Hi, small data centres, labs and plant rooms keep asking us for something that can do the night round. I'd like to put a wheeled security patrol robot in the catalogue, about 120 a year. It drives its round alone, checks racks and gauges with a colour camera and a 160 x 120 thermal camera, and goes back to its charger by itself. It should run six hours on a charge at an average of 100 W. Staff on site also need a touch screen and a speaker.

The rooms are tight. It has to drive along a 600 mm aisle and turn round in it. Floors are level, but there are door sills up to 8 mm. Keep it below 1.8 m while it travels, and under 80 kg because of the raised floors. I'd like at least 0.8 m/s. The main cameras must work anywhere from 0.5 to 1.6 m above the floor and get from one end to the other within 10 seconds. Leave capacity for another 0.5 kg sensor beside them. One more camera must look square to either side, and 25 degrees up and down, while the robot stands still.

People work in these rooms. It must stop within 0.5 m from full speed, and if it still touches someone it has to stop before it shoves them. Nothing that moves may trap fingers. Emergency stops go at least 0.6 m up, as IEC 60204-1 wants. Customers do their own repairs, so battery and fuses must come out without taking the body off, and I don't want cables showing. It's a mid-priced product: cost matters, but we aren't trying to be the cheapest. Processes and suppliers are up to you.

The designer's answer:

**Turning inside a 600 mm aisle**

Two driven wheels on one axle let the robot turn on the spot. Car-like steering loses: it turns about a point at or beyond the robot's side, so a 420 mm wide body would sweep a radius of at least 420 mm. With the axle near the middle, the farthest point is the bumper's corner, 262 mm out. The turning circle is 524 mm.

Four swivel castors steady the corners. I aim for 68 kg. The 150 mm tyres turn at 102 rpm, which gives 0.8 m/s. Accelerating at 1 m/s² takes 68 N plus about 13 N of rolling drag. The motors give 2 x 4 N m / 0.075 m = 107 N rated and 267 N peak.

**Keeping grip over a sill**

With rigid axles, front castors on an 8 mm sill would lift the driven wheels about 4 mm off the floor. So each wheel drive slides vertically on two 12 mm shafts, 9 mm down and 12 mm up, under a coil spring. A swinging arm would be simpler, but drive and brake forces would lever its wheel up or down.

Each tyre carries 186 N: 24 mm of spring at 6.4 N/mm, plus the unit's own weight. At a friction of 0.8 the pair grips with 298 N, and still with about 256 N when drooped 4 mm. The rear castors carry an estimated 180 N, so an 8 mm sill under their 63 mm wheels needs 180 x 21 / 23.5 = 161 N. A driven wheel climbing the same sill needs 237 N x 33.7 mm = 8.0 N m, against 10 N m peak.

The carrier is milled aluminium, because the seats for the ball bushes and the hub must line up. Two 6004 bearings carry each C45 steel axle, with the tyre's middle only 8 mm outside the middle of the outer one.

**A heavy floor and a light top**

The chassis is three laser-cut steel plates, 10, 6 and 6 mm thick, joined by two bent steel bridges and turned aluminium posts. Steel costs mass, but the thickest plate lies 20 mm above the floor. The 7 kg battery stands just above it.

**Cameras at 1.6 m on a robot below 1.8 m**

Above its highest lens position, the mast needs 231 mm for belt drive, end stop and sensor head. A fixed mast reaching 1.6 m would therefore stand 1.83 m high. I use two stages: a spine that rises 400 mm out of a fixed column, and a camera pod that travels 950 mm along the spine. The lens covers 0.45 to 1.8 m, and the lowered robot is 1,631 mm high.

Column and spine are extruded aluminium, long constant sections with milling only at the guides' seats and the column's foot. Four miniature rail blocks guide the spine, in pairs 222 mm apart. Fully raised, the rails still reach 13 mm below the lower blocks. An electric cylinder inside the spine lifts about 15.5 kg, or 152 N, and is rated for 350 N at 0.1 m/s. Its brake holds the stage when power goes.

**A pod lift that cannot press hard**

At 0.3 m/s a 5 mm lead screw would turn at 3,600 rpm, and a slender one 1.2 m long would whirl. A toothed belt is quiet at that speed: the 24-tooth pulley moves it 120 mm a turn, at 150 rpm.

The gear motor's 2.8 N m would pull with 147 N. A slip hub set to 1.2 N m limits that to 63 N. The pod with an extra sensor weighs 2.5 kg, or 25 N, so it rises with 38 N to spare and presses down with at most 88 N. It can be pushed up by hand against the closed brake.

**Looking sideways**

A turret on the pod pans 170 degrees each way and tilts 30. Its moving parts weigh well under 0.3 kg within 30 mm of the axis, so reaching 60 degrees/s in 0.1 s takes only a few N mm, plus bearing and cable drag; the pan drive gives 0.5 N m. The spindle is hollow for the cables. The tilt motor's worm gear holds the camera without power.

**Gaps, contact and stopping**

Brushes close the mast's slots. Beside the raised sleeve a 6 mm slit would take a fingertip, so felt on both its faces narrows it to 3 mm. The sleeve has aprons reaching down through the deck, so the rear of each side still ends inside the tower when raised. A safety edge under the moving stage gives 9 mm; the stage stops in 4.

The robot keeps its castors down to 7 degrees of tilt, so it may brake at no more than 9.81 x tan 7 degrees = 1.2 m/s². Wheel brakes of 0.25 N m could reach 2.5 m/s². I use 0.1 N m x 20 = 2 N m each, or 53 N at the floor for the pair. Spring brakes scatter: with 20% either way, and 13 N of rolling drag, that makes 0.8 to 1.1 m/s². The drives are set to brake at 1 m/s². Stopping from 0.8 m/s takes up to 0.40 m plus 0.02 m of delay; from 1 m/s it could take 0.66 m, which is why the top speed is 0.8.

No slim bumper can absorb that distance. Scanner, obstacle camera and sonar therefore slow the robot from 0.7 m ahead of an obstacle, down to 0.07 m/s. The bumper's edges switch after 1.5 mm, and the robot stops within 2.1 + 3.1 = 5.2 mm more, inside their 9 mm of give. The rear edges give only 4 mm, so it backs at 0.03 m/s and stops 1.5 mm after they switch.

Stop buttons sit about 0.62 and 0.72 m up. They drop two contactors, which cuts all six drives and closes the spring brakes.

**Shells for 120 robots**

Injection moulds this large would not pay at 120 a year, and folded sheet cannot follow corners that round in two directions. The large covers are vacuum-formed ABS, which asks for draft: 2.5 degrees on the skirt, 2 on the body. The body shells are formed in halves and bonded over straps. Small covers with inside features are printed nylon. Flat trim is laser-cut, and the mast's sleeve is folded 1.5 mm aluminium.

**Supply and wiring**

A 25.6 V, 30 Ah lithium iron phosphate pack stores 768 Wh, or 7.7 hours at 100 W. The dock charges it at 5 A through two rear contacts, so a full charge takes about six hours, or longer if the robot stays switched on.

Flat cables run up beside the column in two drag chains of 19 mm radius, and on to the pod in a third. Motors, drives, guides, cameras and computer are bought, so customers can replace them.

**Assembly and service**

The wheel drives are built on the bench and lowered onto their shafts. Middle plate, battery and deck follow, then the mast, head and pod, the tower's frame with its electronics, and last the shells.

The battery slides out behind a rear door and a keeper. The fuses and the plugs of the two main boards lie behind a second door. The skirt parts behind the wheels and comes off fore and aft, each half with one plug. The mast's sleeve comes off sideways with head and pod in place.

**Check against the brief**

- Colour and thermal cameras: fitted, 1080p and 160 x 120; reading gauges with them is to be tested.
- Driving its round and docking alone: sensors and charging contacts are fitted, but the dock isn't in the model yet; to be tested.
- Driving along a 600 mm aisle and turning in it: met, 420 mm wide and 524 mm for the turn.
- Travel height: met, 1,631 mm.
- Mass under 80 kg: not shown. 68 kg is my aim, and the pieces must still be added up.
- Speed: met, 0.8 m/s.
- Sills of 8 mm: forces suffice on paper; to be tested.
- Cameras from 0.5 to 1.6 m: met, 0.45 to 1.8 m, in about 4 s with both stages moving.
- Extra 0.5 kg: met. Lifting force alone wouldn't hold or feed a sensor, so the pod's floor has four M4 threads, 50 mm apart, and a grommet for the lead to a free plug on its board. A sensor 45 mm high and 80 mm wide still clears the body by 32 mm at the lowest position.
- Side view and tilt: met for the middle of the picture; tilted down, its lower edge may show the pod's roof. Past about 130 degrees the turret looks into the mast.
- Six hours: met with a new pack, 7.7 by capacity. Worn to 80%, the usual end of its life, it gives only 6.1, so the pack's usable share must be settled with its supplier.
- Stopping in 0.5 m: 0.42 m calculated; to be tested.
- Contact: not met, and to be tested. The slow-down is not safety-rated, and the sides behind the bumper have no safety edge. A safety-rated scanner and speed monitor must force the slow-down, at a higher price, and safety edges must cover both sides. Such a scanner is about twice as tall as the present 35 mm one, so room must be made for it between skirt and body. The side edges need a way for their leads past the wheels, inputs on the safety relay, and a rule for which way to back off.
- Finger gaps: to be tested, above all where the sleeve's slanting lower edges sink into the tower.
- Stop height, battery and fuse access: met, at 0.62 and 0.72 m against 0.6, and through the two rear doors.
- Hidden cables: met. The pod's leads would show in the 7 mm gap where they cross from the mast, so the pod's grommet runs on 5.5 mm round them.
- Screen and speaker: met, but the screen's middle is only 0.52 m up, so people stoop. Whether that will do is a question for the buyer.
- Cost: not costed; bought parts and shells must be priced before release.

The sprung wheels take load off the castors, and that costs steadiness. I estimate that the robot keeps all wheels down to 7 degrees of tilt lowered and 5 raised, and overturns past 14 and 10. Full braking acts like a slope of up to 6.6 degrees: with the mast down that is so close to the estimated 7, and gearbox friction adds to it, that it isn't shown that the castors stay down. The centre of mass and the braking torque at the wheels must be worked out before release. With the mast raised the castors may lift. Brakes of 0.25 N m could make it over 14 degrees, and overturn the robot even with the mast down. So it travels with the mast down and only creeps with it raised. The controller keeps to this by the mast cylinder's encoder, but that isn't safety-rated: a mast-down switch must make the speed monitor enforce it.

The model that follows still lacks the dock, the safety-rated scanner, the speed monitor with its mast-down switch, and the side edges. It isn't released before these are in, and contact, tipping and trapped fingers are tested.

design.py (build123d, millimetres) builds the pieces and their assembly, and ends with product, the parts list, where each made piece names the folder of its shop programs. Its other words: bodies: what moves as one, the first standing still; joins: how the copies of a body hold; joints: a tree, each at 0 in the pose drawn; stops: copies that meet at the end of a range; couples: gears, screws, belts and cables; rolls: how it runs on the floor; springs: their two ends; cables: drawn only; order: each copy with the way it comes from, and how far; show: about six seconds of the product at work; along: threaded on before the wire is fixed; yearly: how many are made in a year; spec: the ratings, loads, sizes and flows of such a product; drives: what moves each axis; tools: tool points with their payload. Part 1 of 6:

FILE: design.py
"""Indoor security patrol robot: differential drive, two-stage mast, camera pod with a pan and tilt turret."""

import math
from collections import namedtuple
from functools import cache

from build123d import *

# The robot looks along -y. "Right" is the side at +x. Heights named _Z are above the floor.

# ---- Skirt and what it carries
WALL, SHUT_LINE, FILM = 3, 0.3, 0.2  # formed ABS shells, the gap where two meet, and paint or tape on them
SKIRT_X, SKIRT_Y, SKIRT_R = 203, 204, 90  # half sizes and corner radius at the lower edge
CHASSIS_Y = 4  # the middle of skirt and chassis lies behind the axle
SKIRT_Z, SKIRT_TOP_Z, SKIRT_DRAFT, SKIRT_EDGE_R = 18, 200, 2.5, 8
CORNER_X, CORNER_Y = SKIRT_X - SKIRT_R, SKIRT_Y - SKIRT_R
ARCH_FRONT, ARCH_REAR, ARCH_H, ARCH_R, ARCH_RISE, ARCH_BEVEL = -46, 94, 154, 60, 2.5, 70
NECK_X, NECK_FRONT, NECK_REAR, NECK_R, NECK_LIP = 136, -56, 144, 32, 10
EYE_W, EYE_H, EYE_Z = 180, 34, 157  # opening behind the visor
VISOR_T, VISOR_X, VISOR_LOW_X, VISOR_Z, VISOR_KNEE_Z, VISOR_REAR, VISOR_R = 2, 153, 145, 102, 180, -166, 22
BUMPER_T, BUMPER_X, BUMPER_FRONT, BUMPER_END, BUMPER_Z, BUMPER_H, BUMPER_END_R = 3, 210, -215, -110, 16, 76, 14
BUMPER_GAP = CHASSIS_Y - SKIRT_Y - BUMPER_FRONT - BUMPER_T  # its safety edges switch after 1.5 and give 9; from 0.07 m/s the robot stops within 5.2 more
STUD_X, STUD_Z, STUD_D, STUD_L, STUD_FOOT, STUD_SLOT = 70, 54, 8, 17, (18, 2), (17, 8.6)  # the bumper hangs on two studs, free to go back and aside
EDGE_ZS, EDGE_H, EDGE_WRAP, EDGE_LEAD_X = (68, 22), 20, 37, 20  # the bumper lies on two safety edges alone, which run so many degrees round each corner
FRONT_SONAR_Z, FRONT_SONAR_WAY, BEACON_D = 56, 20, 7
REAR_EDGE, REAR_EDGE_V = (196, 15, 6), 19.5  # safety edge along the foot of the battery door
CORNER_EDGE_SPAN, CORNER_EDGE_AT, CORNER_LEAD_AT = 46, 67, 85  # it runs on round both rear corners
LIGHT_Z, LIGHT_H, LIGHT_T, LIGHT_SPAN, LIGHT_AT = 179, 12, 3, 58, 31  # angles round the corner, from the side
SONAR_Z, SONAR_W, SONAR_H, SONAR_AT = 93, 32, 12, 20
TRANSDUCER_D, TRANSDUCER_L, TRANSDUCER_PITCH, TRANSDUCER_V, REAR_SONAR_AT = 10, 10, 12, 5.5, 78
DOOR_W, DOOR_H, DOOR_T, DOOR_R, DOOR_GAP = 200, 165, 3, 6, 0.5  # battery door, flush in the rear skirt
DOOR_SCREW_X, DOOR_SCREW_V, DOOR_SCREW_PITCH = 92, 87, 110
NUT_STRIP_W, NUT_STRIP_T, NUT_STRIP_EDGE, NUT_STRIP_OUT, NUT_STRIP_PITCH = 28, 4, 7, 15, 84  # a door lies on two of them, each screwed through the shell beside it
LEDGE_XS = (78, 58)  # from here outward, the bottom plate and the middle plate back the battery door
SKIRT_SEAM_Y, REAR_SCREW_X, LUG_W = 111, 108, 12  # the skirt parts behind the wheels, and comes off fore and aft
CONTACT_X, CONTACT_V, CONTACT_L, CONTACT_W, CONTACT_T, CONTACT_PITCH = 42, 140, 56, 16, 5, 40
CONTACT_SLEEVE, LUG_T, LUG_L = (4.3, 8, 4), 1.6, 14  # sleeve and ring terminal behind a contact
LEAD_D = 5  # holes for the leads of lights and sensors
COVER_PLUG, COVER_PLUGS_AT = (28, 36, 12), ((-70, -122), (-68, 148))  # where the leads of the two skirts part

# ---- Chassis
PLATE, BOTTOM_T = 6, 10
BOTTOM_Z, MIDDLE_Z, DECK_Z = 20, 176, 222  # undersides of the three plates
FLOOR_Z, DECK_TOP_Z = BOTTOM_Z + BOTTOM_T, DECK_Z + PLATE
BOTTOM_X, BOTTOM_FRONT, BOTTOM_Y, BOTTOM_WIDE_X, BOTTOM_WIDE_FRONT, BOTTOM_WIDE_REAR = 84, -180, 190, 152, -82, 72
MIDDLE_X, MIDDLE_Y, MIDDLE_FRONT_R, MIDDLE_REAR_R = 187, 188, 100, 74
RISE_WAY = (0, 5, 110, 44)  # cable window in the middle plate: x, y, width, depth
DOOR_WAY = (0, CHASSIS_Y + MIDDLE_Y, 100, 52)  # notch for the leads of battery and door
DECK_WAY = (0, 107, 150, 42)  # cable window in the deck
MIDDLE_WINDOW, DECK_WINDOW = (0, 90, 84, 86), (0, -130, 150, 80)  # they save weight
BRIDGE_T, BRIDGE_WEB_X, BRIDGE_NEAR, BRIDGE_FAR, BRIDGE_WING_X, BRIDGE_TAB_W, BRIDGE_TAB_Z = 4, 86, 86, 182, 168, 26, 22
BRIDGE_SCREWS = (124, 64, 0, 130)  # their pitches and their middle
CASTOR_X, CASTOR_Y, CASTOR_H, CASTOR_D, CASTOR_W, CASTOR_TRAIL, CASTOR_PLATE, CASTOR_PITCH = 135.5, 145, 83, 63, 20, 14, 54, 40  # a pair takes 200 N to climb a 10 mm sill
POST_X, POST_Y, POST_D = 128, 98, 22
POST_L = MIDDLE_Z - CASTOR_H - BRIDGE_T
RISER_X, RISER_YS, RISER_D = 104, (-24, 112), 25
RISER_L = DECK_Z - MIDDLE_Z - PLATE
BATTERY_W, BATTERY_L, BATTERY_H, BATTERY_Y = 166, 152, 136, 114
BATTERY_BAY, BATTERY_GRIP = (56, 45, 30), (90, 30, 22, 10)  # recess for its plug; width, height, depth and lip of its grip
CHOCK, CHOCK_PITCH = (30, 12, 20), 16  # ahead of the battery
KEEPER, KEEPER_Z, KEEPER_PITCH = (80, 32, 4), 35, 50  # behind it
CUSHION, CUSHION_ROOM, CUSHION_AT = (30, 20, 8), 6, (60, 134)  # foam, squeezed by a quarter
SERVO_L, SERVO_W, SERVO_H, SERVO_PITCH, SERVO_X, SERVO_Y = 86, 68, 32, 76, 40, -126  # servo drives
SAFETY_RELAY, CONTACTOR, CONTACTOR_X, STOP_UNITS_Y = (86, 23, 100), (76, 36, 50), 84, -62
SCANNER_Y, SCANNER_W, SCANNER_D, SCANNER_H, SCANNER_HOLE = -128, 56, 52, 35, 58
EYE_CAMERA_Y = -166
SKIRT_SCREW_Y, SKIRT_SCREW_V = 99, 14

# ---- Wheel drives. Places along the axle count outward from the gearbox's face.
WHEEL_D, WHEEL_W, TRACK, RIM_D, RIM_BORE, WEB_T = 150, 32, 340, 130, 116, 6
AXLE_Z = WHEEL_D / 2
GEAR_FACE_X, GEAR_D, GEAR_PILOT_D, GEAR_PCD, SHAFT_D, SHAFT_L = 126, 62, 40, 54, 12, 30
KEY_W, KEY_L, KEY_DEPTH, KEYWAY_TO = 4, 20, 2.5, 7.8  # DIN 6885 for a 12 mm shaft
CARRIER_X, CARRIER_TOP, CARRIER_BOTTOM, CARRIER_FOOT_X, CARRIER_WEB, CARRIER_DEEP, CARRIER_GAP = 68, 37, -33, 22, 12, 26, 70
GEAR_SEAT_D, GEAR_SEAT_L = GEAR_PILOT_D + 1, 3.5  # the gearbox is centred by its own shaft in the axle, so that the four bearings don't fight
SLIDE_D, SLIDE_PITCH, SLIDE_PLAY, BALL_BUSH, DROOP, BUMP = 12, 104, 0.5, (12.03, 21, 57), 9, 12  # each carrier slides upright on two shafts
SLIDE_PRESS = 0.04  # the h6 shafts are held by their press fit in the bottom plate alone
WHEEL_BEARING = (20, 42, 12)  # 6004
HOUSING_D, SPIGOT_D, SPIGOT_L, SPACER_L, LIP_D, LIP_T = 64, 46, 3, 9, 37, 2  # the outer rings lie between the housing's lip and a like shoulder in the carrier
INNER_BEARING_AT = CARRIER_WEB - SPIGOT_L
OUTER_BEARING_AT = INNER_BEARING_AT + WHEEL_BEARING[2] + SPACER_L
SHOULDER_AT = OUTER_BEARING_AT + WHEEL_BEARING[2]
HOUSING_END = SHOULDER_AT + LIP_T
AXLE_START, AXLE_SHOULDER_D, FLANGE_AT, FLANGE_D, FLANGE_T, PILOT_D, PILOT_L, WHEEL_PCD = 5, 26, 46, 43, 6, 20, 4, 33
Circlip = namedtuple("Circlip", "groove t lug back hole wide gap")
WHEEL_CLIP = Circlip(19, 1.2, 4, 2.6, 2, 4, 3.6)  # DIN 471 for 20
SPRING_X, SPRING_D, SPRING_WIRE, SPRING_COILS, SPRING_FREE = GEAR_FACE_X + CARRIER_WEB / 2, 32, 3.2, 7, 82  # 6.4 N/mm, and 186 N on each tyre: the two carry half of the weight
SEAT_D, SEAT_T, SEAT_SPIGOT_D, SEAT_H, GUIDE_D = 34, 3, 24, 13, 22
SEAT_Z = AXLE_Z + CARRIER_TOP
SPRING_L = MIDDLE_Z - SEAT_Z - 2 * SEAT_T
WHEEL_BUFFER, MAST_BUFFER, LIFT_BUFFER = (20, 15, 6, 6), (20, 12, 6, 6), (10, 10, 4, 8)  # diameter, height, thread, stud
GUIDE_L = MIDDLE_Z - SEAT_Z - SEAT_H - BUMP - WHEEL_BUFFER[1]
DROOP_PAD = (10, AXLE_Z + CARRIER_BOTTOM - DROOP - FLOOR_Z)

# ---- Body shells
BODY_Z, BODY_X, BODY_FRONT, BODY_REAR, BODY_FRONT_R, BODY_REAR_R, BODY_DRAFT, BODY_EDGE_R = 229, 196, -197, 190, 85, 72, 2, 6
TOWER_Y, TOWER_Z, SHOULDER_Z, SHOULDER_SLOPE = -47, 595, 445, 21
TOWER_BEVEL_Z, TOWER_BEVEL, SLOPE_Y, SLOPE_ANGLE = 567, 24, 112, 24.5  # bevel and rear slope lean in from upright
RECESS_X, TROUGH_X, TROUGH_Z, TROUGH_BEVEL, TROUGH_SLOPE, WELL_Y = 87.5, 48, 250, 37, 7, -61
SEAM_Y, SEAM_V, SEAM_L, SEAM_DEPTH, SEAM_CUTTER = -158, 122, 112, 0.8, 4  # the seam down each wall of the recess is a routed V-groove
NOTCH_X, NOTCH_Y, NOTCH_R = 82, 48, 22  # room for the mast
STRAP = (48, 12, 3)  # each body shell is formed in two halves, which are bonded over such straps
TROUGH_STRAPS, BACK_STRAPS, TOP_STRAP_Y = (36, 76, 116), (7, 154, 200), 96
WAIST_INSET, WAIST_H, WAIST_NECK_H, DECK_INSET = 3, 8.5, 26, 11
GRILLE_W, GRILLE_H, GRILLE_T, GRILLE_AT, GRILLE_HOLES, GRILLE_PITCH = 74, 12, 1.5, 21, 8, 8.5
SHEET = 2  # steel of the tower's frame
PANEL_LOW_X, PANEL_LOW_Z = 100, BODY_Z  # the tower panel's strip beside the mast
TOWER_SCREWS = ((99, 567), (99, 508), (121, 473), (173, 469))
RECESS_SCREWS = ((-96, 177), (-140, 160))  # y, and height above the body's edge
# Outlines on the side: y, and height above the body's edge
FRAME_T, FRAME = 1.5, ((-111, 2), (114, 2), (114, 297), (92, 317), (-28, 317), (-44, 301), (-44, 211), (-111, 181))
HATCH_T, HATCH = 2, ((-100, 11), (66, 11), (104, 73), (104, 208), (-38, 208), (-100, 175))
BOSS_H, BOSS_BEVEL, BOSS = 7, 55, ((-82, 29), (57, 29), (89, 81), (89, 189), (-27, 189), (-82, 160))
LENS_T, LENS = 2, ((-33, 218), (103, 218), (103, 283), (81, 305), (-24, 305), (-33, 296))
HATCH_SCREWS, LENS_SCREWS = ((-92, 96), (15, 199), (56, 199), (96, 132)), ((28, 298), (44, 225), (11, 225))
HATCH_VENT, HATCH_VENTS = (12, 4), [(y, 35) for y in (-62, -44, -26, -8)]  # the fan's air comes in here
HATCHWAY, LAMPWAY = (27, 110, 114, 150), (33, 261, 106, 54)  # openings: middle and size
CHEEK_FRONT, CHEEK_REAR, CHEEK_LOW_H, CHEEK_H, CHEEK_FOOT_X, CHEEK_FOOT_YS = -104, 114, 150, 328, 163, (-80, -4, 72)
CHEEK_FOOT_W, CHEEK_FLANGE_W = 39, 94  # the foot's screws lie inboard of the lamp board
SHOULDER_BRACKET_YS, SHOULDER_FOOT_X, SHOULDER_FOOT_YS = (-150, -86), 104, (-138, -98)
TRAY_X, TRAY_Z, TRAY_H, TRAY_SCREW_X, TRAY_SCREW_ZS = 179, 242, 258, 171, (262, 370, 478)
TRAY_WAYS = ((0, 382, 70, 22), (-95, 382, 60, 22), (95, 382, 60, 22))  # cable windows
TRAY_NOTCH = (-60, TRAY_Z + TRAY_H, 44, 36)  # for the screen's plugs
SCREEN_W, SCREEN_H, SCREEN_BODY_W, SCREEN_BODY_H, SCREEN_DEEP, SCREEN_AT = 244, 156, 222, 140, 22, 85  # 10.1 inch
SCREEN_PITCH = (234, 110)
SWITCH_XS, SWITCH_V, SWITCH_HOLE = (-92, -36, 92), 178, 22.3  # 22 mm panel holes to IEC 60947-5-1
TOP_STOP_AT, COWL_STOP_V = (-118, 45), 129  # stop buttons over 600 high, to IEC 60204-1
SERVICE_W, SERVICE_H, SERVICE_V, SERVICE_SCREW_X = 221, 131, 80, 103  # the door to fuses and plugs, which carries the fan
FAN_W, FAN_T, FAN_PITCH, VENT_D, VENT_PITCH = 60, 15, 50, 6, 10
COWL_X, COWL_Y, COWL_T, COWL_FOOT_T, COWL_FOOT_H, COWL_H, COWL_R = 66, NOTCH_Y, 26, 35, 55, 156, 34
SPEAKER_V, SPEAKER_W, SPEAKER_T, SPEAKER_PITCH, MICS_V = 78, 40, 4, 32, 106
SIREN_AT, SIREN_PITCH = (140, -132), 62
ANTENNAS = [(s * 148, y) for s in (1, -1) for y in (0, 66)]
# Bought units on the front of the tray: x, z, length, height, depth
COMPUTER, ROUTER, SWITCH, AMPLIFIER = (-70, 308, 176, 112, 54), (-92, 440, 120, 72, 26), (100, 440, 112, 60, 24), (4, 440, 62, 50, 20)
TRAY_SERVOS = ((56, 310), (126, 310))
COMPUTER_SOCKETS = (-30, -60)  # they open beside the mast

# ---- Boards: length, width, the distance of the holes from the edges, and the holes along each long edge
PCB_T, STANDOFF_L, STANDOFF_D = 1.6, 8, 4.2
POWER_BOARD, MOTION_BOARD, LAMP_BOARD, POD_BOARD = (140, 100, 5, 3), (100, 80, 5, 2), (134, 48, 5, 2), (70, 76, 5, 2)
POWER_AT, MOTION_AT = (45, 308), (-82, 308)
# Where the leads plug in
POWER_PLUGS = {"battery": (54, -36), "charger": (34, -36), "right wheel": (14, -36), "left wheel": (-6, -36), "12 V": (-30, -36), "computer": (-50, -38),
               "switch": (52, 36), "contactors": (32, 36), "mast": (14, 36), "lift": (-6, 36), "pod": (-30, 36), "control": (-52, 36), "panel": (23.5, -20), "relay": (30, -19)}
MOTION_PLUGS = {"front": (-30, -32), "rear": (-10, -32), "siren": (10, -32), "fan": (30, -32), "control": (-30, 32), "bus": (-10, 32), "right lamp": (10, 32), "left lamp": (30, 32), "battery": (36, -2)}
LAMP_PLUG = (0, -16)
POD_PLUGS = {"mast": (-16, 30), "pan": (14, 30), "turret": (0, 6), "encoder": (0, -30), "lamp": (-20, -22), "sensor": (24, 12)}

# ---- Mast
MAST_X, MAST_FRONT, MAST_REAR, SLEEVE_T, SLEEVE_R, SLEEVE_REAR_R = 78, -57, 44, 1.5, 12, 17
SLEEVE_Z, MAST_TOP_Z, SLOT_X, SLOT_TOP_Z = 254, 1571, 50, 1428
SLEEVE_SIDE, SLEEVE_BACK = MAST_X - SLEEVE_T / 2, MAST_REAR - SLEEVE_T / 2
SLEEVE_GAP, SLEEVE_PLAY, SLEEVE_SCREW_XS = 0.5, 1, (57, 44)  # between its two halves, and to shoe and cap; its screws in those two
BACK_W, BACK_H, BACK_SCREW_X, BACK_SCREW_ZS = 40, 1230, 10, range(370, 1471, 220)  # the strap inside the halves' rear seam
EAR = ((-42, -1), (-42, 24), (-14, 16), (-14, -1))  # the sleeve's ears beside the head
STRIP_W, STRIP_T, STRIP_SCREW_X = 50, 4, 16
GLIDE, GLIDE_PITCH, GLIDE_AT = (14, 30, 1.5), 120, (-2, 730)  # pads on the carriage for the centre strip, and on the column for the sleeve
GUARD_Y, GUARD_T, DRIVER_WAY_D = 10, 2, 7  # the column's lips and the tower panels' returns reach back so far: they shut the tower, and leave each side of the sleeve a 6 mm slit
APRON_X, APRON_FRONT, APRON_Z, APRON_PLAY = 56, 6, 187, 2.5  # 20 mm into that slit (ISO 13857) the sleeve reaches down through the deck, so that no bare edge rises out of the tower
SLIT_SEAL, SLIT_SEAL_AT = (22, 350, 1.5), (-2, 416)  # felt on both faces of the slit narrows it to 3 where the sleeve has risen out of it
BRUSH_X, BRUSH_W, BRUSH_T, BRUSH_Z = 35.5, 28, 2, 268  # the holders leave a slit too narrow for a 12 mm finger
PILE_H = 2.5  # a soft pile on each edge of the centre strip faces them, 1 clear of the carriage's wings
MAST_TRAVEL = 400
FOOT_X, FOOT_FRONT, FOOT_SHOULDER, FOOT_TONGUE_X, FOOT_REAR, FOOT_T, FOOT_CUT, FOOT_SINK = 74, -50, 37, 52, 66, 12, 9, 7
FOOT_ROWS, MAST_BUFFER_AT = ((-36, 62), (54, 38)), (22, -24)  # y and pitch of each row of screws
COLUMN_Z, COLUMN_TOP_Z = DECK_TOP_Z + FOOT_T, 960
COLUMN_X, COLUMN_FRONT, COLUMN_REAR, COLUMN_WEB, COLUMN_WALL = 74, -14, 37.5, 3, 5
PORT_BOSS, COLUMN_SEAT, SEAT_STOCK = (10, 9), (66, 44, 8), 0.5  # screw ports; length, depth and corner of the milled seats
SHIM = (26, 32, 0.5)  # under each guide block, chosen to suit
SPINE_X, SPINE_FRONT, SPINE_REAR, SPINE_WALL, SPINE_WEB, SPINE_END_YS = 29, -15, 31, 7, 6, (-10, 26)
SHOE_Z, SHOE_T, SHOE_FRONT, SHOE_REAR, SHOE_LEG_X, SHOE_CUT, CAP_T = SLEEVE_Z, 10, MAST_FRONT + SLEEVE_T, -17, 43, 11, 8
SPINE_Z, SPINE_TOP_Z = SHOE_Z + SHOE_T, MAST_TOP_Z - CAP_T
Rail = namedtuple("Rail", "width height waist pitch hole head sink top gap block_w block_l steel_l along across")
MAST_RAIL = Rail(15, 10, 12.6, 40, 3.5, 6, 4.5, 16, 4, 32, 42.1, 26.7, 20, 25)  # miniature profile rail 15
LIFT_RAIL = Rail(15, 15, 11, 60, 4.5, 7.5, 5.3, 28, 4.3, 34, 61.4, 39.4, 26, 26)  # profile rail 15
MAST_RAIL_Y, MAST_RAIL_Z, MAST_RAIL_L, MAST_RAIL_HOLES, MAST_BLOCK_ZS = 12, 611, 690, 17, (700, 922)
RAIL_GROOVE = (MAST_RAIL_L + 18, MAST_RAIL.width + 0.06, 1, 6)  # a rail's milled seat: length, width, depth, corner
MAST_RAIL_X = SPINE_X - RAIL_GROOVE[2]
COLUMN_SEAT_X = MAST_RAIL_X + MAST_RAIL.top + SHIM[2]
COLUMN_IN_X = COLUMN_SEAT_X - SEAT_STOCK
COLUMN_OUT_X = COLUMN_IN_X + COLUMN_WALL
COLUMN_PORTS = [(COLUMN_IN_X + PORT_BOSS[0] / 2, y) for y in (COLUMN_FRONT + PORT_BOSS[1] / 2, COLUMN_REAR - PORT_BOSS[1] / 2)]
CYLINDER_Y, CYLINDER_W, CYLINDER_L, CYLINDER_PITCH, ROD_D, PIN_Z, PIN_D = 13, 40, 710, 30, 16, 985, 8
EYE_L, EYE_FLOAT = 34, 1.5  # the rod's eye floats along its pin and, in a slot, across it
E_CLIP = (6, 12, 0.7)  # DIN 6799
DUCT_X, DUCT_D, HEAD_WAY = 59, 20, (-44, 4, 16)  # cable ways through foot and cap
CHAIN_R, CHAIN_X, CHAIN_END, CHAIN_FLOOR = 19, 62.5, (15, 24, 10), 3  # a drag chain hangs on each side of the column
CHAIN_ZS, CHAIN_LOOP_Z, CHAIN_ARM_H = (620, 1020), 380, 28  # its fixed and its moving end, and its bend with the mast down
CHAIN_YS = [COLUMN_FRONT + COLUMN_WEB + k * 2 * CHAIN_R for k in (0, 1)]
MAST_SENSOR_Y, MAST_SENSOR_D, MAST_SENSOR_L, MAST_OVERRUN = 21, 8, 18, 3  # they see the shoe's edge just past each end of its travel
MAST_SENSOR_ZS = (SHOE_Z - MAST_OVERRUN, SHOE_Z + SHOE_T + MAST_TRAVEL + MAST_OVERRUN)
STROKE_SPARE = 5  # of the cylinder, past each end of the travel
MAST_EDGE, MAST_EDGE_WAY = 12, (35, -10, 4)  # safety edge under the moving stage, and the hole for its lead; it gives 9, and the stage stops in 4

# ---- Pod lift
LENS_Z, LENS_LOW_Z, LENS_HIGH_Z = 840, 450, 1400  # with the mast down
LIFT_RAIL_Z, LIFT_RAIL_L, LIFT_RAIL_HOLES = 864, 1124, 19
CARRIAGE_PAD = 2  # the blocks' seat on its back
CARRIAGE_Y = SPINE_FRONT - LIFT_RAIL.top - CARRIAGE_PAD
CARRIAGE_Z, CARRIAGE_H, CARRIAGE_X, CARRIAGE_T, LIFT_BLOCK_PITCH = 779, 158, 34.5, 6, 96
WING_T, WING_H, WING_ZS, POD_BACK_Y, POD_WAY_Z, POD_WAY_D = 6, 24, (778, 846), -64, 812, 20
POD_COLLAR = 5.5  # the pod's grommet runs on so far behind the pod, to hide the leads; it ends 1.5 from the mast
STOP_ZS, STOP_BLOCK_W, STOP_BLOCK_H, STOP_STRIP_AT, STOP_SCREW_AT, STOP_SCREW_X, BUFFER_Y = (296, 1432), 44, 26, 8, 18, 12, -42
Pulley = namedtuple("Pulley", "teeth pitch over groove flange flange_t face hub hub_l bore")
LIFT_PULLEY = Pulley(24, 5, 37.05, 3.1, 42, 1.5, 17, 34, 12, 20.05)  # HTD 5M
SLIP_HUB, SLIP_FLANGE = LIFT_PULLEY._replace(hub=26, hub_l=8, bore=SHAFT_D), (30, 3)  # it runs between the friction faces of this hub
SLIP_TORQUE = 1.2  # N m: 63 N on the belt, and under 90 N with the pod's weight on whatever is in its way
LIFT_FORCE = round(2000 * math.pi * SLIP_TORQUE / (LIFT_PULLEY.teeth * LIFT_PULLEY.pitch))
IDLER_PULLEY = LIFT_PULLEY._replace(hub_l=0, bore=19)
BELT_X, BELT_Y, BELT_W, BELT_BACK, BELT_LAND, PULLEY_Z, IDLER_Z = 51, -31, 15, 1.17, 0.57, 1525, 305
PULLEY_W = LIFT_PULLEY.face + 2 * LIFT_PULLEY.flange_t
IDLER_BEARING, IDLER_WASHER = (8, 22, 7), (8.2, 12, 1.6)  # 608, and the spacers on its inner rings
FORK_W, FORK_T, FORK_GAP, FORK_Z, FORK_BASE, FORK_ROOT_R, TENSION_PITCH = 20, 32, 23.5, 271, 10, 3, 16
CLAMP_X, CLAMP_Z, CLAMP_H, CLAMP_W, CLAMP_T, CLAMP_SCREW_ZS = 22.3, 773, 62, 28, 10, (749, 797)
CLAMP_PLATE_T, CLAMP_PITCH, CLAMP_GROOVE = 5, (22, 31), (BELT_W + 0.5, 1.6)  # six teeth of each end of the belt
MOTOR_PLATE_T, MOTOR_PLATE_H, MOTOR_PLATE_XS, LIFT_GEAR_W, LIFT_PILOT_D, LIFT_PCD = 5, 50, (-26, 73), 42, 22, 34
LIFT_MOTOR_L, LIFT_SHAFT_L, LIFT_KEY_AT, WHEEL_KEY_AT = 124, 38, 22, 18
LIFT_SET_SCREW, PAN_SET_SCREW, PINION_SET_SCREW = (4, 6), (4, 5), (3, 5)
LIFT_RANGE = (LENS_LOW_Z - LENS_Z, LENS_HIGH_Z - LENS_Z)
LIMIT_SIZE, LIMIT_GAP, OVERRUN = (8, 26, 7), 1, 2  # the sensors see the steel belt clamp past each end, before the buffers
LIMIT_ZS = [CLAMP_Z + end + s * (CLAMP_H / 2 + OVERRUN) for end, s in zip(LIFT_RANGE, (-1, 1))]
LINK_SIZE, LINK_PITCH, LINK_X, LINK_Z, ANCHOR_X, ANCHOR_Z = (10, 24, 26), 12, -30, 748, -68, 988  # drag chain ends

# ---- Head: outline from the side, y and height above the mast's top
HEAD_X, HEAD_WALL, HEAD_EDGE_R = 79, 3, 4
HEAD_H, HEAD_NOSE, HEAD_NOSE_H, HEAD_FACE_L, HEAD_FACE_ANGLE = 60, -190, 8, 69, 38.5
HEAD_BACK_H, HEAD_BACK_Y, HEAD_SEAM = 30, 16, ((-26, HEAD_H), (36, 0))
HEAD_PANES = ((26, 90, 28), (53, 72, 13))  # place down the face, width, height
HEAD_SCREW_AT, HEAD_FOOT_SCREWS, PANE_T = (60, 36), ((62, -14), (62, 22)), 2
HEAD_CAP_SCREWS, TONGUE_ENDS, TONGUE_W, TONGUE_T = ((-10, 33), (-7, 13)), (24, 42), 12, 6  # each goes into a tongue of the cap

# ---- Pod and turret
POD_X, POD_FRONT, POD_REAR, POD_R, POD_WALL, POD_Z, POD_H, ROOF_H, ROOF_W = 56, -190, -66, 32, 3, 732, 160, 25, 70
BAND_T, BAND_H, BAND_END, MASK_X, MASK_H, MASK_CUT, MASK_Y, LOBE_D = 2, 56, -74, 39, 86, (13, 20), -195, 26
EYE_D, SIDE_EYE_D, SIDE_EYE_X = 36, 14, 32
POD_FRAME_T, POD_FRAME_TOP_Z, POD_BOSS_X, POD_BOSS_YS, POD_BOARD_Y = 3, 886, 47, (-86, -136), -128
HOOK_W, HOOK_DEPTH, HOOK_WALL = 60, 6, 2.5  # the shell hooks over the frame's top edge
SENSOR_PITCH, SENSOR_THREAD, SENSOR_WAY_Y, SENSOR_WAY_D = 50, 4, -80, 12  # threads under the pod for an added sensor, and the way in for its lead
PAN_Y, PAN_RANGE, TILT_RANGE, TILT_Y, TILT_Z = -122, 170, 30, -6, 935
PAN_DECK_Z, PAN_DECK_T, PAN_DECK_X, PAN_DECK_FRONT, PAN_BOSS_D, PAN_BOSS_H, PAN_LIP_D = 868, 8, 38, -151, 40, 16, 26
PAN_BEARING, PAN_CLIP = (17, 30, 7), Circlip(16.2, 1, 3.8, 2.3, 1.7, 3.4, 3.3)  # 6903, DIN 471 for 17
PAN_PULLEY = Pulley(60, 2, 37.69, 1.2, 42, 1, 7, 30, 7, 20)  # GT2
PAN_PINION = Pulley(20, 2, 12.22, 1.2, 16, 1, 7, 16, 7, 5)
PAN_BELT_T, PAN_BELT_W = 0.63, 6
PAN_CENTRES, PAN_TAKE_UP, PAN_MOTOR_D, PAN_MOTOR_PITCH, PAN_PILOT_D = 36.8, 1, 28, 23, 16
SPINDLE_BORE, SPINDLE_TAIL, SPINDLE_NECK, TABLE_D, TABLE_T, STOP_PIN_R, STOP_POST_D = 10, 17.5, 22, 55, 4, 24, 5
TABLE_Z = PAN_DECK_Z + SPINDLE_NECK + TABLE_T
HOOD_D, HOOD_Z, HOOD_H, HOOD_R, HOOD_WALL = 60, 888, 68, 18, 2.3
DRUM_D, DRUM_W, YOKE_T, YOKE_BASE, TILT_SHAFT_D = 34, 18, 4, 3, 3
DRUM_POCKET = (12, 13)  # the turret camera's width and depth
TILT_STOP, TILT_PEG_R, TILT_PEG_D, TILT_PEG_L = TILT_RANGE + 3, 12, 3, 2  # the drum is homed against a peg on the yoke
YOKE_X = -DRUM_W / 2 - 0.5 - YOKE_T
CAMERA_PLATE_X, CAMERA_PLATE_Z, CAMERA_PLATE_TOP, CAMERA_PLATE_LIP = 43, 774, 875, 22
ENCODER, ENCODER_Z, ENCODER_WAY_D = (40, 40, 14), 796, 16
ROOF_SCREW_AT, ROOF_SEAT_Z, ROOF_BOSS_D = (36, -165), 896, 10

# ---- Standard parts
CAP, BUTTON, SUNK = "ISO4762", "ISO7380", "ISO10642"
PITCH = {2: 0.4, 3: 0.5, 4: 0.7, 5: 0.8, 6: 1, 8: 1.25}
CLEAR = {2: 2.4, 3: 3.4, 4: 4.5, 5: 5.5, 6: 6.6, 8: 9}
CAP_HEAD = {2: 3.8, 3: 5.5, 4: 7, 5: 8.5, 6: 10, 8: 13}
BUTTON_HEAD = {3: 5.7, 4: 7.6, 6: 10.5}
SOCKET = {2: 1.5, 3: 2.5, 4: 3, 5: 4, 6: 5, 8: 6}
LOCK_WASHER = {4: (4.3, 7, 0.5), 5: (5.3, 9, 0.6), 6: (6.4, 10, 0.7)}  # DIN 9250: bore, outside, thickness
CLINCH, NYLOC, JAM = "CLINCH", "ISO10511", "ISO4035"
LARGE_WASHER = (4.3, 12, 1)  # ISO 7093 for M4
CLINCH_NUT, CLINCH_SHANK = {3: (4.2, 6.3, 1.5), 4: (5.4, 7.9, 2), 6: (8.7, 11, 4)}, 0.9  # hole, body, height
HEX_NUT = {(NYLOC, 3): (5.5, 2.4, 4), (NYLOC, 4): (7, 3.2, 5), (JAM, 5): (8, 2.5, 2.5)}  # across flats, their height, whole height
INSERT_D, INSERT_L = 4, 4  # M3 heat-set insert
LEAD_IN = 0.5
PRESS, SLIP = 0.02, 0.02  # a pin's hole is reamed under size to hold it, and over size to slip on or to be bonded

UP, DOWN, FORE, AFT, RIGHT, LEFT = (0, 0, 1), (0, 0, -1), (0, -1, 0), (0, 1, 0), (1, 0, 0), (-1, 0, 0)
ON, UNDER = (Align.CENTER, Align.CENTER, Align.MIN), (Align.CENTER, Align.CENTER, Align.MAX)
SIDES = (1, -1)


def sin(angle):
    return math.sin(math.radians(angle))


def cos(angle):
    return math.cos(math.radians(angle))


def tan(angle):
    return math.tan(math.radians(angle))


def frame(point, way, across=None):
    """A place whose z points along way, and whose x along across."""
    return Location(Plane(origin=point, z_dir=way, x_dir=across))


def way_of(place, local=UP):
    """Where one of a place's axes points."""
    return tuple(round(v, 6) + 0 for v in (place * Pos(local)).position - place.position)


def at(points, way):
    return [frame(p, way) for p in points]


def on(place, points, height=0, flip=False):
    """Places on the plane of another, at a height above it."""
    return [place * Pos(u, v, height) * Rot(180 * flip, 0, 0) for u, v in points]


def paired(places):
    """The places, followed by their mirror images on the other side of the robot."""
    turned = lambda v: (-v[0], v[1], v[2])
    return places + [frame(turned(tuple(p.position)), turned(way_of(p))) for p in places]


def grid(width, height, x=0, y=0):
    return [(x + i * width / 2, y + k * height / 2) for i in SIDES for k in SIDES]


def row(pitch, count):
    return [(k - (count - 1) / 2) * pitch for k in range(count)]


def round_of(diameter, count, start=45):
    return [(diameter / 2 * cos(start + 360 * k / count), diameter / 2 * sin(start + 360 * k / count)) for k in range(count)]


def board_holes(board):
    length, width, margin, count = board
    return [(x, s * (width / 2 - margin)) for x in row((length - 2 * margin) / (count - 1), count) for s in SIDES]


def vents(reach, pitch):
    """A field of holes in staggered rows."""
    field = [((i + k % 2 / 2) * pitch, k * pitch * sin(60)) for i in range(-4, 5) for k in range(-4, 5)]
    return [p for p in field if math.hypot(*p) <= reach]


# ---- Where the pieces lie
HERE = Location()
SKIRT, BUMPER, BODY = Pos(0, 0, SKIRT_Z), Pos(0, 0, BUMPER_Z), Pos(0, 0, BODY_Z)
SKIRT_SIDES = [frame((s * SKIRT_X, 0, SKIRT_Z), (s * cos(SKIRT_DRAFT), 0, sin(SKIRT_DRAFT)), (0, s, 0)) for s in SIDES]
SKIRT_BACK, SKIRT_FRONT = (frame((0, CHASSIS_Y + s * SKIRT_Y, SKIRT_Z), (0, s * cos(SKIRT_DRAFT), sin(SKIRT_DRAFT)), (-s, 0, 0)) for s in SIDES)
DOOR, DOORWAY = SKIRT_BACK * Pos(0, DOOR_H / 2, -WALL), SKIRT_BACK * Pos(0, DOOR_H / 2 - DOOR_R)
EYE = SKIRT_FRONT * Pos(0, EYE_Z - SKIRT_Z)
CONTACTS = on(SKIRT_BACK, [(s * CONTACT_X, CONTACT_V) for s in SIDES])
LUGS = [c * Pos(0, 0, -CONTACT_SLEEVE[2]) * Rot(180, 0, 0) * Rot(0, 0, -90) for c in CONTACTS]
REAR_EDGE_SEAT = SKIRT_BACK * Pos(0, REAR_EDGE_V)
STUDS = at([(s * STUD_X, BUMPER_FRONT + BUMPER_T, STUD_Z) for s in SIDES], AFT)
STUD_WAYS = on(SKIRT_FRONT, [(s * STUD_X, STUD_Z - SKIRT_Z) for s in SIDES])
COVER_PLUGS = [frame((*COVER_PLUGS_AT[0], MIDDLE_Z), DOWN, LEFT), Pos(*COVER_PLUGS_AT[1], MIDDLE_Z + PLATE)]
FRONT_SONAR, BEACON = frame((0, BUMPER_FRONT, FRONT_SONAR_Z), FORE), SKIRT_BACK * Pos(0, CONTACT_V - 30)


def round_corner(sx, sy, angle, z):
    """On the axis of one of the skirt's corners, with x pointing out at an angle from the side."""
    return frame((sx * CORNER_X, CHASSIS_Y + sy * CORNER_Y, z), UP, (sx * cos(angle), sy * sin(angle), 0))


FRONT_LIGHTS, REAR_LIGHTS = ([round_corner(s, end, LIGHT_AT, LIGHT_Z) for s in SIDES] for end in (-1, 1))
SONARS = [round_corner(s, end, angle, SONAR_Z) for end, angle in ((-1, SONAR_AT), (1, REAR_SONAR_AT)) for s in SIDES]
CORNER_EDGE_Z = SKIRT_Z + REAR_EDGE_V - REAR_EDGE[1] / 2
CORNER_EDGES = [round_corner(s, 1, CORNER_EDGE_AT, CORNER_EDGE_Z) for s in SIDES]
TOP_COVER, REAR_TOP_COVER = Pos(0, 0, SKIRT_TOP_Z), Pos(0, 0, SKIRT_TOP_Z + FILM)
BOTTOM, MIDDLE, DECK = Pos(0, 0, BOTTOM_Z), Pos(0, 0, MIDDLE_Z), Pos(0, 0, DECK_Z)
WAIST = Pos(0, 0, DECK_Z - WALL + WAIST_H) * Rot(0, 180, 0)
BRIDGES = [Pos(0, CHASSIS_Y, FLOOR_Z) * Rot(0, 0, turn) for turn in (0, 180)]
CASTORS = [frame((x, y, CASTOR_H), UP, FORE) for x, y in grid(2 * CASTOR_X, 2 * CASTOR_Y, 0, CHASSIS_Y)]
POSTS = [Pos(x, y, CASTOR_H + BRIDGE_T) for x, y in grid(2 * POST_X, 2 * POST_Y, 0, CHASSIS_Y)]
RISERS = [Pos(s * RISER_X, y, MIDDLE_Z + PLATE) for s in SIDES for y in RISER_YS]
BATTERY = Pos(0, BATTERY_Y, FLOOR_Z + BRIDGE_T)
BATTERY_CHOCK = Pos(0, BATTERY_Y - (BATTERY_L + CHOCK[1]) / 2 - CUSHION_ROOM, FLOOR_Z)
BATTERY_KEEPER = frame((0, BOTTOM_Y, KEEPER_Z), AFT, LEFT)
RELAY, *CONTACTORS = [Pos(x, STOP_UNITS_Y, FLOOR_Z) for x in (0, CONTACTOR_X, -CONTACTOR_X)]
CUSHIONS = [BATTERY_CHOCK * frame((0, CHOCK[1] / 2, CHOCK[2] / 2), AFT, RIGHT), *[frame((s * CUSHION_AT[0], CUSHION_AT[1], MIDDLE_Z), DOWN, AFT) for s in SIDES]]
SCANNER, EYE_CAMERA = Pos(0, SCANNER_Y, MIDDLE_Z + PLATE), Pos(0, EYE_CAMERA_Y, MIDDLE_Z)
AXLES = [frame((s * GEAR_FACE_X, 0, AXLE_Z), (s, 0, 0), AFT) for s in SIDES]
WHEELS = [a * Pos(0, 0, TRACK / 2 - GEAR_FACE_X) for a in AXLES]
WHEEL_BEARINGS = [a * Pos(0, 0, z) for a in AXLES for z in (INNER_BEARING_AT, OUTER_BEARING_AT)]
CARRIERS = [frame((s * GEAR_FACE_X, 0, AXLE_Z), (s, 0, 0), (0, s, 0)) for s in SIDES]
SLIDES = [Pos(s * (GEAR_FACE_X + CARRIER_DEEP / 2), y, BOTTOM_Z) for s in SIDES for y in row(SLIDE_PITCH, 2)]
BALL_BUSHES = [p * Pos(0, 0, SEAT_Z - BALL_BUSH[2] - BOTTOM_Z) for p in SLIDES]
SEATS = [Pos(s * SPRING_X, 0, SEAT_Z) for s in SIDES]
GUIDES = [frame((s * SPRING_X, 0, MIDDLE_Z), DOWN) for s in SIDES]
WHEEL_BUFFERS = [g * Pos(0, 0, GUIDE_L) for g in GUIDES]
DROOP_PADS = [frame((s * SPRING_X, 0, FLOOR_Z), DOWN) for s in SIDES]

FLANKS = [frame((s * BODY_X, 0, BODY_Z), (s * cos(BODY_DRAFT), 0, sin(BODY_DRAFT)), (0, s, 0)) for s in SIDES]
RECESS_WALLS = [frame((s * RECESS_X, 0, BODY_Z), (-s * cos(BODY_DRAFT), 0, sin(BODY_DRAFT)), (0, -s, 0)) for s in SIDES]
BACK = frame((0, BODY_REAR, BODY_Z), (0, cos(BODY_DRAFT), sin(BODY_DRAFT)), LEFT)
SLOPE = frame((0, SLOPE_Y, TOWER_Z), (0, cos(SLOPE_ANGLE), sin(SLOPE_ANGLE)), LEFT)
TROUGH = frame((0, BODY_FRONT, TROUGH_Z), (0, -sin(TROUGH_SLOPE), cos(TROUGH_SLOPE)), RIGHT)
SCREEN, GRILLE = SLOPE * Pos(0, -SCREEN_AT), TROUGH * Pos(0, GRILLE_AT)
RESET_BUTTON, MAIN_SWITCH, RELEASE_SWITCH = on(BACK, [(x, SWITCH_V) for x in SWITCH_XS])
SERVICE_WAY, SERVICE_DOOR = BACK * Pos(0, SERVICE_V), BACK * Pos(0, SERVICE_V, -WALL)
DOOR_SEATS = [(SKIRT_BACK * Pos(0, DOOR_SCREW_V), DOOR_SCREW_X), (SERVICE_WAY, SERVICE_SCREW_X)]
NUT_STRIPS = [seat * Rot(0, 0, turn) * Pos(x, 0, -WALL - NUT_STRIP_T) for seat, x in DOOR_SEATS for turn in (0, 180)]
FAN = SERVICE_DOOR * Rot(180, 0, 0)
STRAPS = [p for face, spots in ((TROUGH, TROUGH_STRAPS), (BACK, BACK_STRAPS), (Pos(0, 0, TOWER_Z), [TOP_STRAP_Y])) for p in on(face, [(0, v) for v in spots], -WALL, flip=True)]
TOWER_PANEL = frame((0, TOWER_Y + SHEET, 0), FORE, RIGHT)
TRAY = frame((0, CHEEK_REAR + SHEET, 0), FORE, RIGHT)
COWL = Pos(0, COWL_Y, TOWER_Z)
COWL_BACK = COWL * frame((0, COWL_T, 0), AFT, LEFT)
SPEAKER, MICS = on(COWL_BACK, [(0, SPEAKER_V), (0, MICS_V)], -WALL, flip=True)
STOP_BUTTONS = [COWL_BACK * Pos(0, COWL_STOP_V), Pos(*TOP_STOP_AT, TOWER_Z)]
SIREN = Pos(*SIREN_AT, DECK_TOP_Z) * Rot(0, 0, 90)


def on_flank(side, thickness, height):
    """A flat piece on the side of the body; the same piece, turned over, lies on the left."""
    return FLANKS[0] * Pos(0, 0, height) if side > 0 else FLANKS[1] * Pos(0, 0, height + thickness) * Rot(0, 180, 0)


def on_tray(unit):
    return TRAY * Pos(unit[0], unit[1], SHEET)


SERVOS = [Pos(s * SERVO_X, SERVO_Y, FLOOR_Z + BRIDGE_T) * Rot(0, 0, 90) for s in SIDES] + [on_tray(p) * Rot(0, 0, 90) for p in TRAY_SERVOS]
POWER_PCB, MOTION_PCB = (frame((x, CHEEK_REAR + STANDOFF_L, z), AFT, LEFT) for x, z in (POWER_AT, MOTION_AT))
LAMP_PCBS = [flank * Pos(s * LAMPWAY[0], LAMPWAY[1], -WALL - STANDOFF_L - PCB_T) for s, flank in zip(SIDES, FLANKS)]
POD_PCB = Pos(0, POD_BOARD_Y, POD_Z + 1 + STANDOFF_L)
TRAY_STANDOFFS = on(POWER_PCB, board_holes(POWER_BOARD), -STANDOFF_L) + on(MOTION_PCB, board_holes(MOTION_BOARD), -STANDOFF_L)
LAMP_STANDOFFS = [p for pcb in LAMP_PCBS for p in on(pcb, board_holes(LAMP_BOARD), PCB_T + STANDOFF_L, flip=True)]
POD_STANDOFFS = on(POD_PCB, board_holes(POD_BOARD), -STANDOFF_L)

FOOT, COLUMN, SPINE, SHOE = Pos(0, 0, DECK_TOP_Z), Pos(0, 0, COLUMN_Z), Pos(0, 0, SPINE_Z), Pos(0, 0, SHOE_Z)
MAST_CAP, SLEEVE, HEAD = Pos(0, 0, SPINE_TOP_Z), Pos(0, 0, SLEEVE_Z), Pos(0, 0, MAST_TOP_Z)
DUCTS = [Pos(x, MAST_RAIL_Y, DECK_Z) for x in (DUCT_X, 0, -DUCT_X)]
DOWELS = [Pos(s * pitch / 2, y, DECK_Z) for s, (y, pitch) in zip(SIDES, FOOT_ROWS)]
MAST_BUFFERS = [Pos(s * MAST_BUFFER_AT[0], MAST_BUFFER_AT[1], COLUMN_Z) for s in SIDES]
MAST_SENSORS = at([(COLUMN_OUT_X, MAST_SENSOR_Y, z) for z in MAST_SENSOR_ZS], RIGHT)
CHAIN_ENDS = [frame((s * CHAIN_X, y, z), AFT, LEFT) for y, z in zip(CHAIN_YS, CHAIN_ZS) for s in SIDES]
CHAIN_ARMS = [Pos(0, 0, CHAIN_ZS[1]) * Rot(0, turn, 0) for turn in (0, 180)]
CYLINDER = Pos(0, CYLINDER_Y, COLUMN_Z)
ROD_PIN = frame((-SPINE_X, CYLINDER_Y, PIN_Z), RIGHT)
MAST_RAILS = [frame((s * MAST_RAIL_X, MAST_RAIL_Y, MAST_RAIL_Z), (s, 0, 0), UP) for s in SIDES]
MAST_BLOCKS = [rail * Pos(z - MAST_RAIL_Z, 0) for rail in MAST_RAILS for z in MAST_BLOCK_ZS]
SHIMS = [p * Pos(0, 0, MAST_RAIL.top) for p in MAST_BLOCKS]
RAIL = frame((0, SPINE_FRONT, LIFT_RAIL_Z), FORE, UP)
LIFT_BLOCKS = [RAIL * Pos(CARRIAGE_Z - LIFT_RAIL_Z + s * LIFT_BLOCK_PITCH / 2, 0) for s in SIDES]
CARRIAGE = frame((0, CARRIAGE_Y, CARRIAGE_Z), FORE, RIGHT)
GLIDES = on(CARRIAGE, [(0, v) for v in row(GLIDE_PITCH, 2)], CARRIAGE_T) + [frame((s * COLUMN_X, *GLIDE_AT), (s, 0, 0), AFT) for s in SIDES]
STRIP_Y = MAST_FRONT + STRIP_T  # the centre strip's back
STRIP = Pos(0, STRIP_Y - STRIP_T / 2, STOP_ZS[0] - STOP_BLOCK_H)
BRUSHES = [Pos(s * (BRUSH_X + BRUSH_W / 2), MAST_FRONT + SLEEVE_T + BRUSH_T / 2, BRUSH_Z) for s in SIDES]
SLIT_SEALS = [frame((s * x, *SLIT_SEAL_AT), (s * way, 0, 0), AFT) for x, way in ((COLUMN_X, 1), (NOTCH_X - SHEET, -1)) for s in SIDES]  # on the column, then on the tower panels
STOP_BLOCKS = [frame((0, SPINE_FRONT, z), FORE, (s, 0, 0)) for z, s in zip(STOP_ZS, (-1, 1))]
LIFT_BUFFERS = [frame((0, BUFFER_Y, z), way) for z, way in zip(STOP_ZS, (UP, DOWN))]
LIFT_MOTOR = frame((BELT_X, SPINE_FRONT, PULLEY_Z), FORE, RIGHT)
PULLEY = frame((BELT_X, BELT_Y - PULLEY_W / 2 - LIFT_PULLEY.hub_l, PULLEY_Z), AFT, RIGHT)
KEYS = [a * Pos(0, 0, WHEEL_KEY_AT) for a in AXLES] + [LIFT_MOTOR * Pos(0, 0, LIFT_KEY_AT)]
IDLER = frame((BELT_X, BELT_Y, IDLER_Z), FORE, RIGHT)
IDLER_BEARINGS = [IDLER * Pos(0, 0, z) for z in (PULLEY_W / 2 - IDLER_BEARING[2], -PULLEY_W / 2)]
IDLER_WASHERS = [IDLER * Pos(0, 0, z) for z in (PULLEY_W / 2, -PULLEY_W / 2 - IDLER_WASHER[2])]
FORK = Pos(BELT_X, BELT_Y, FORK_Z)
CLAMP, CLAMP_PLATE = (frame((x, BELT_Y, CLAMP_Z), RIGHT, AFT) for x in (CLAMP_X, CLAMP_X + CLAMP_T))
LIMITS = [frame((SPINE_X, SPINE_FRONT + LIMIT_SIZE[0] / 2, z), RIGHT, AFT) for z in LIMIT_ZS]
CHAIN_BRACKET = frame((0, SPINE_FRONT, ANCHOR_Z), FORE, RIGHT)
CHAIN_LINKS = [frame((LINK_X, CARRIAGE_Y, LINK_Z), AFT, LEFT), CHAIN_BRACKET * Pos(ANCHOR_X, 0, SHEET)]
HEAD_FACE = HEAD * frame((0, HEAD_NOSE, HEAD_H - HEAD_NOSE_H), (0, -sin(HEAD_FACE_ANGLE), -cos(HEAD_FACE_ANGLE)), LEFT)
HEAD_CAMERA, HEAD_LIGHT = on(HEAD_FACE, [(0, HEAD_SCREW_AT[1]), (0, HEAD_PANES[1][0])], -HEAD_WALL, flip=True)
HEAD_INSERTS = paired(at([(HEAD_X - HEAD_WALL - SHUT_LINE, y, MAST_TOP_Z + z) for y, z in HEAD_CAP_SCREWS], RIGHT))

POD, POD_FLOOR_Z = Pos(0, 0, POD_Z), POD_Z + 1
POD_WAY = frame((-CARRIAGE_X + WING_T / 2, POD_BACK_Y - POD_FRAME_T, POD_WAY_Z), AFT)
POD_FACE = frame((0, MASK_Y, LENS_Z), FORE, RIGHT)
SENSOR_SEATS = [Pos(x, y, POD_FLOOR_Z) for x, y in grid(SENSOR_PITCH, SENSOR_PITCH, 0, POD_BOARD_Y)]
SENSOR_WAY = Pos(0, SENSOR_WAY_Y, POD_FLOOR_Z)
POD_INSERTS = paired(at([(POD_BOSS_X, y, POD_FLOOR_Z + POD_FRAME_T) for y in POD_BOSS_YS], DOWN))
COWL_INSERTS = paired(at([(44, COWL_Y + 14, TOWER_Z)], DOWN))
PAN = Pos(0, PAN_Y, PAN_DECK_Z)
PAN_BEARINGS = [PAN * Pos(0, 0, -k * PAN_BEARING[2]) for k in (2, 1)]
PAN_MOTOR = PAN * Pos(0, PAN_CENTRES, -PAN_DECK_T)

PAN_WHEELS = [PAN * Pos(0, y, 1) for y in (0, PAN_CENTRES)]
PAN_BELT = PAN_WHEELS[0] * Pos(0, 0, PAN_PULLEY.hub_l + PAN_PULLEY.flange_t + PAN_PULLEY.face / 2)
STOP_POST, STOP_PIN = PAN * Pos(0, -STOP_PIN_R, -7), Pos(0, PAN_Y + STOP_PIN_R, TABLE_Z - 8)
TABLE, HOOD = Pos(0, PAN_Y, TABLE_Z), Pos(0, PAN_Y, HOOD_Z)
TILT = Pos(0, PAN_Y + TILT_Y, TILT_Z)
TILT_MOTOR = TILT * frame((YOKE_X, 0, 0), RIGHT, AFT)
TURRET_CAMERA = TILT * frame((0, DRUM_POCKET[1] - DRUM_D / 2, 0), FORE, RIGHT)
CAMERA_PLATE = frame((0, PAN_DECK_FRONT, LENS_Z), FORE, RIGHT)
CAMERAS = on(CAMERA_PLATE, [(0, 0), (SIDE_EYE_X, 0), (-SIDE_EYE_X, 0)], SHEET)
VIDEO_ENCODER = CAMERA_PLATE * Pos(0, ENCODER_Z - LENS_Z, SHEET)


# ---- Screws: standard, thread, length, the thickness that they pass before their thread, and the seats of their heads
def unit_screws(place, pitch):
    return on(place, [(s * pitch / 2, 0) for s in SIDES], 2)


Screws = namedtuple("Screws", "standard d length grip seats")
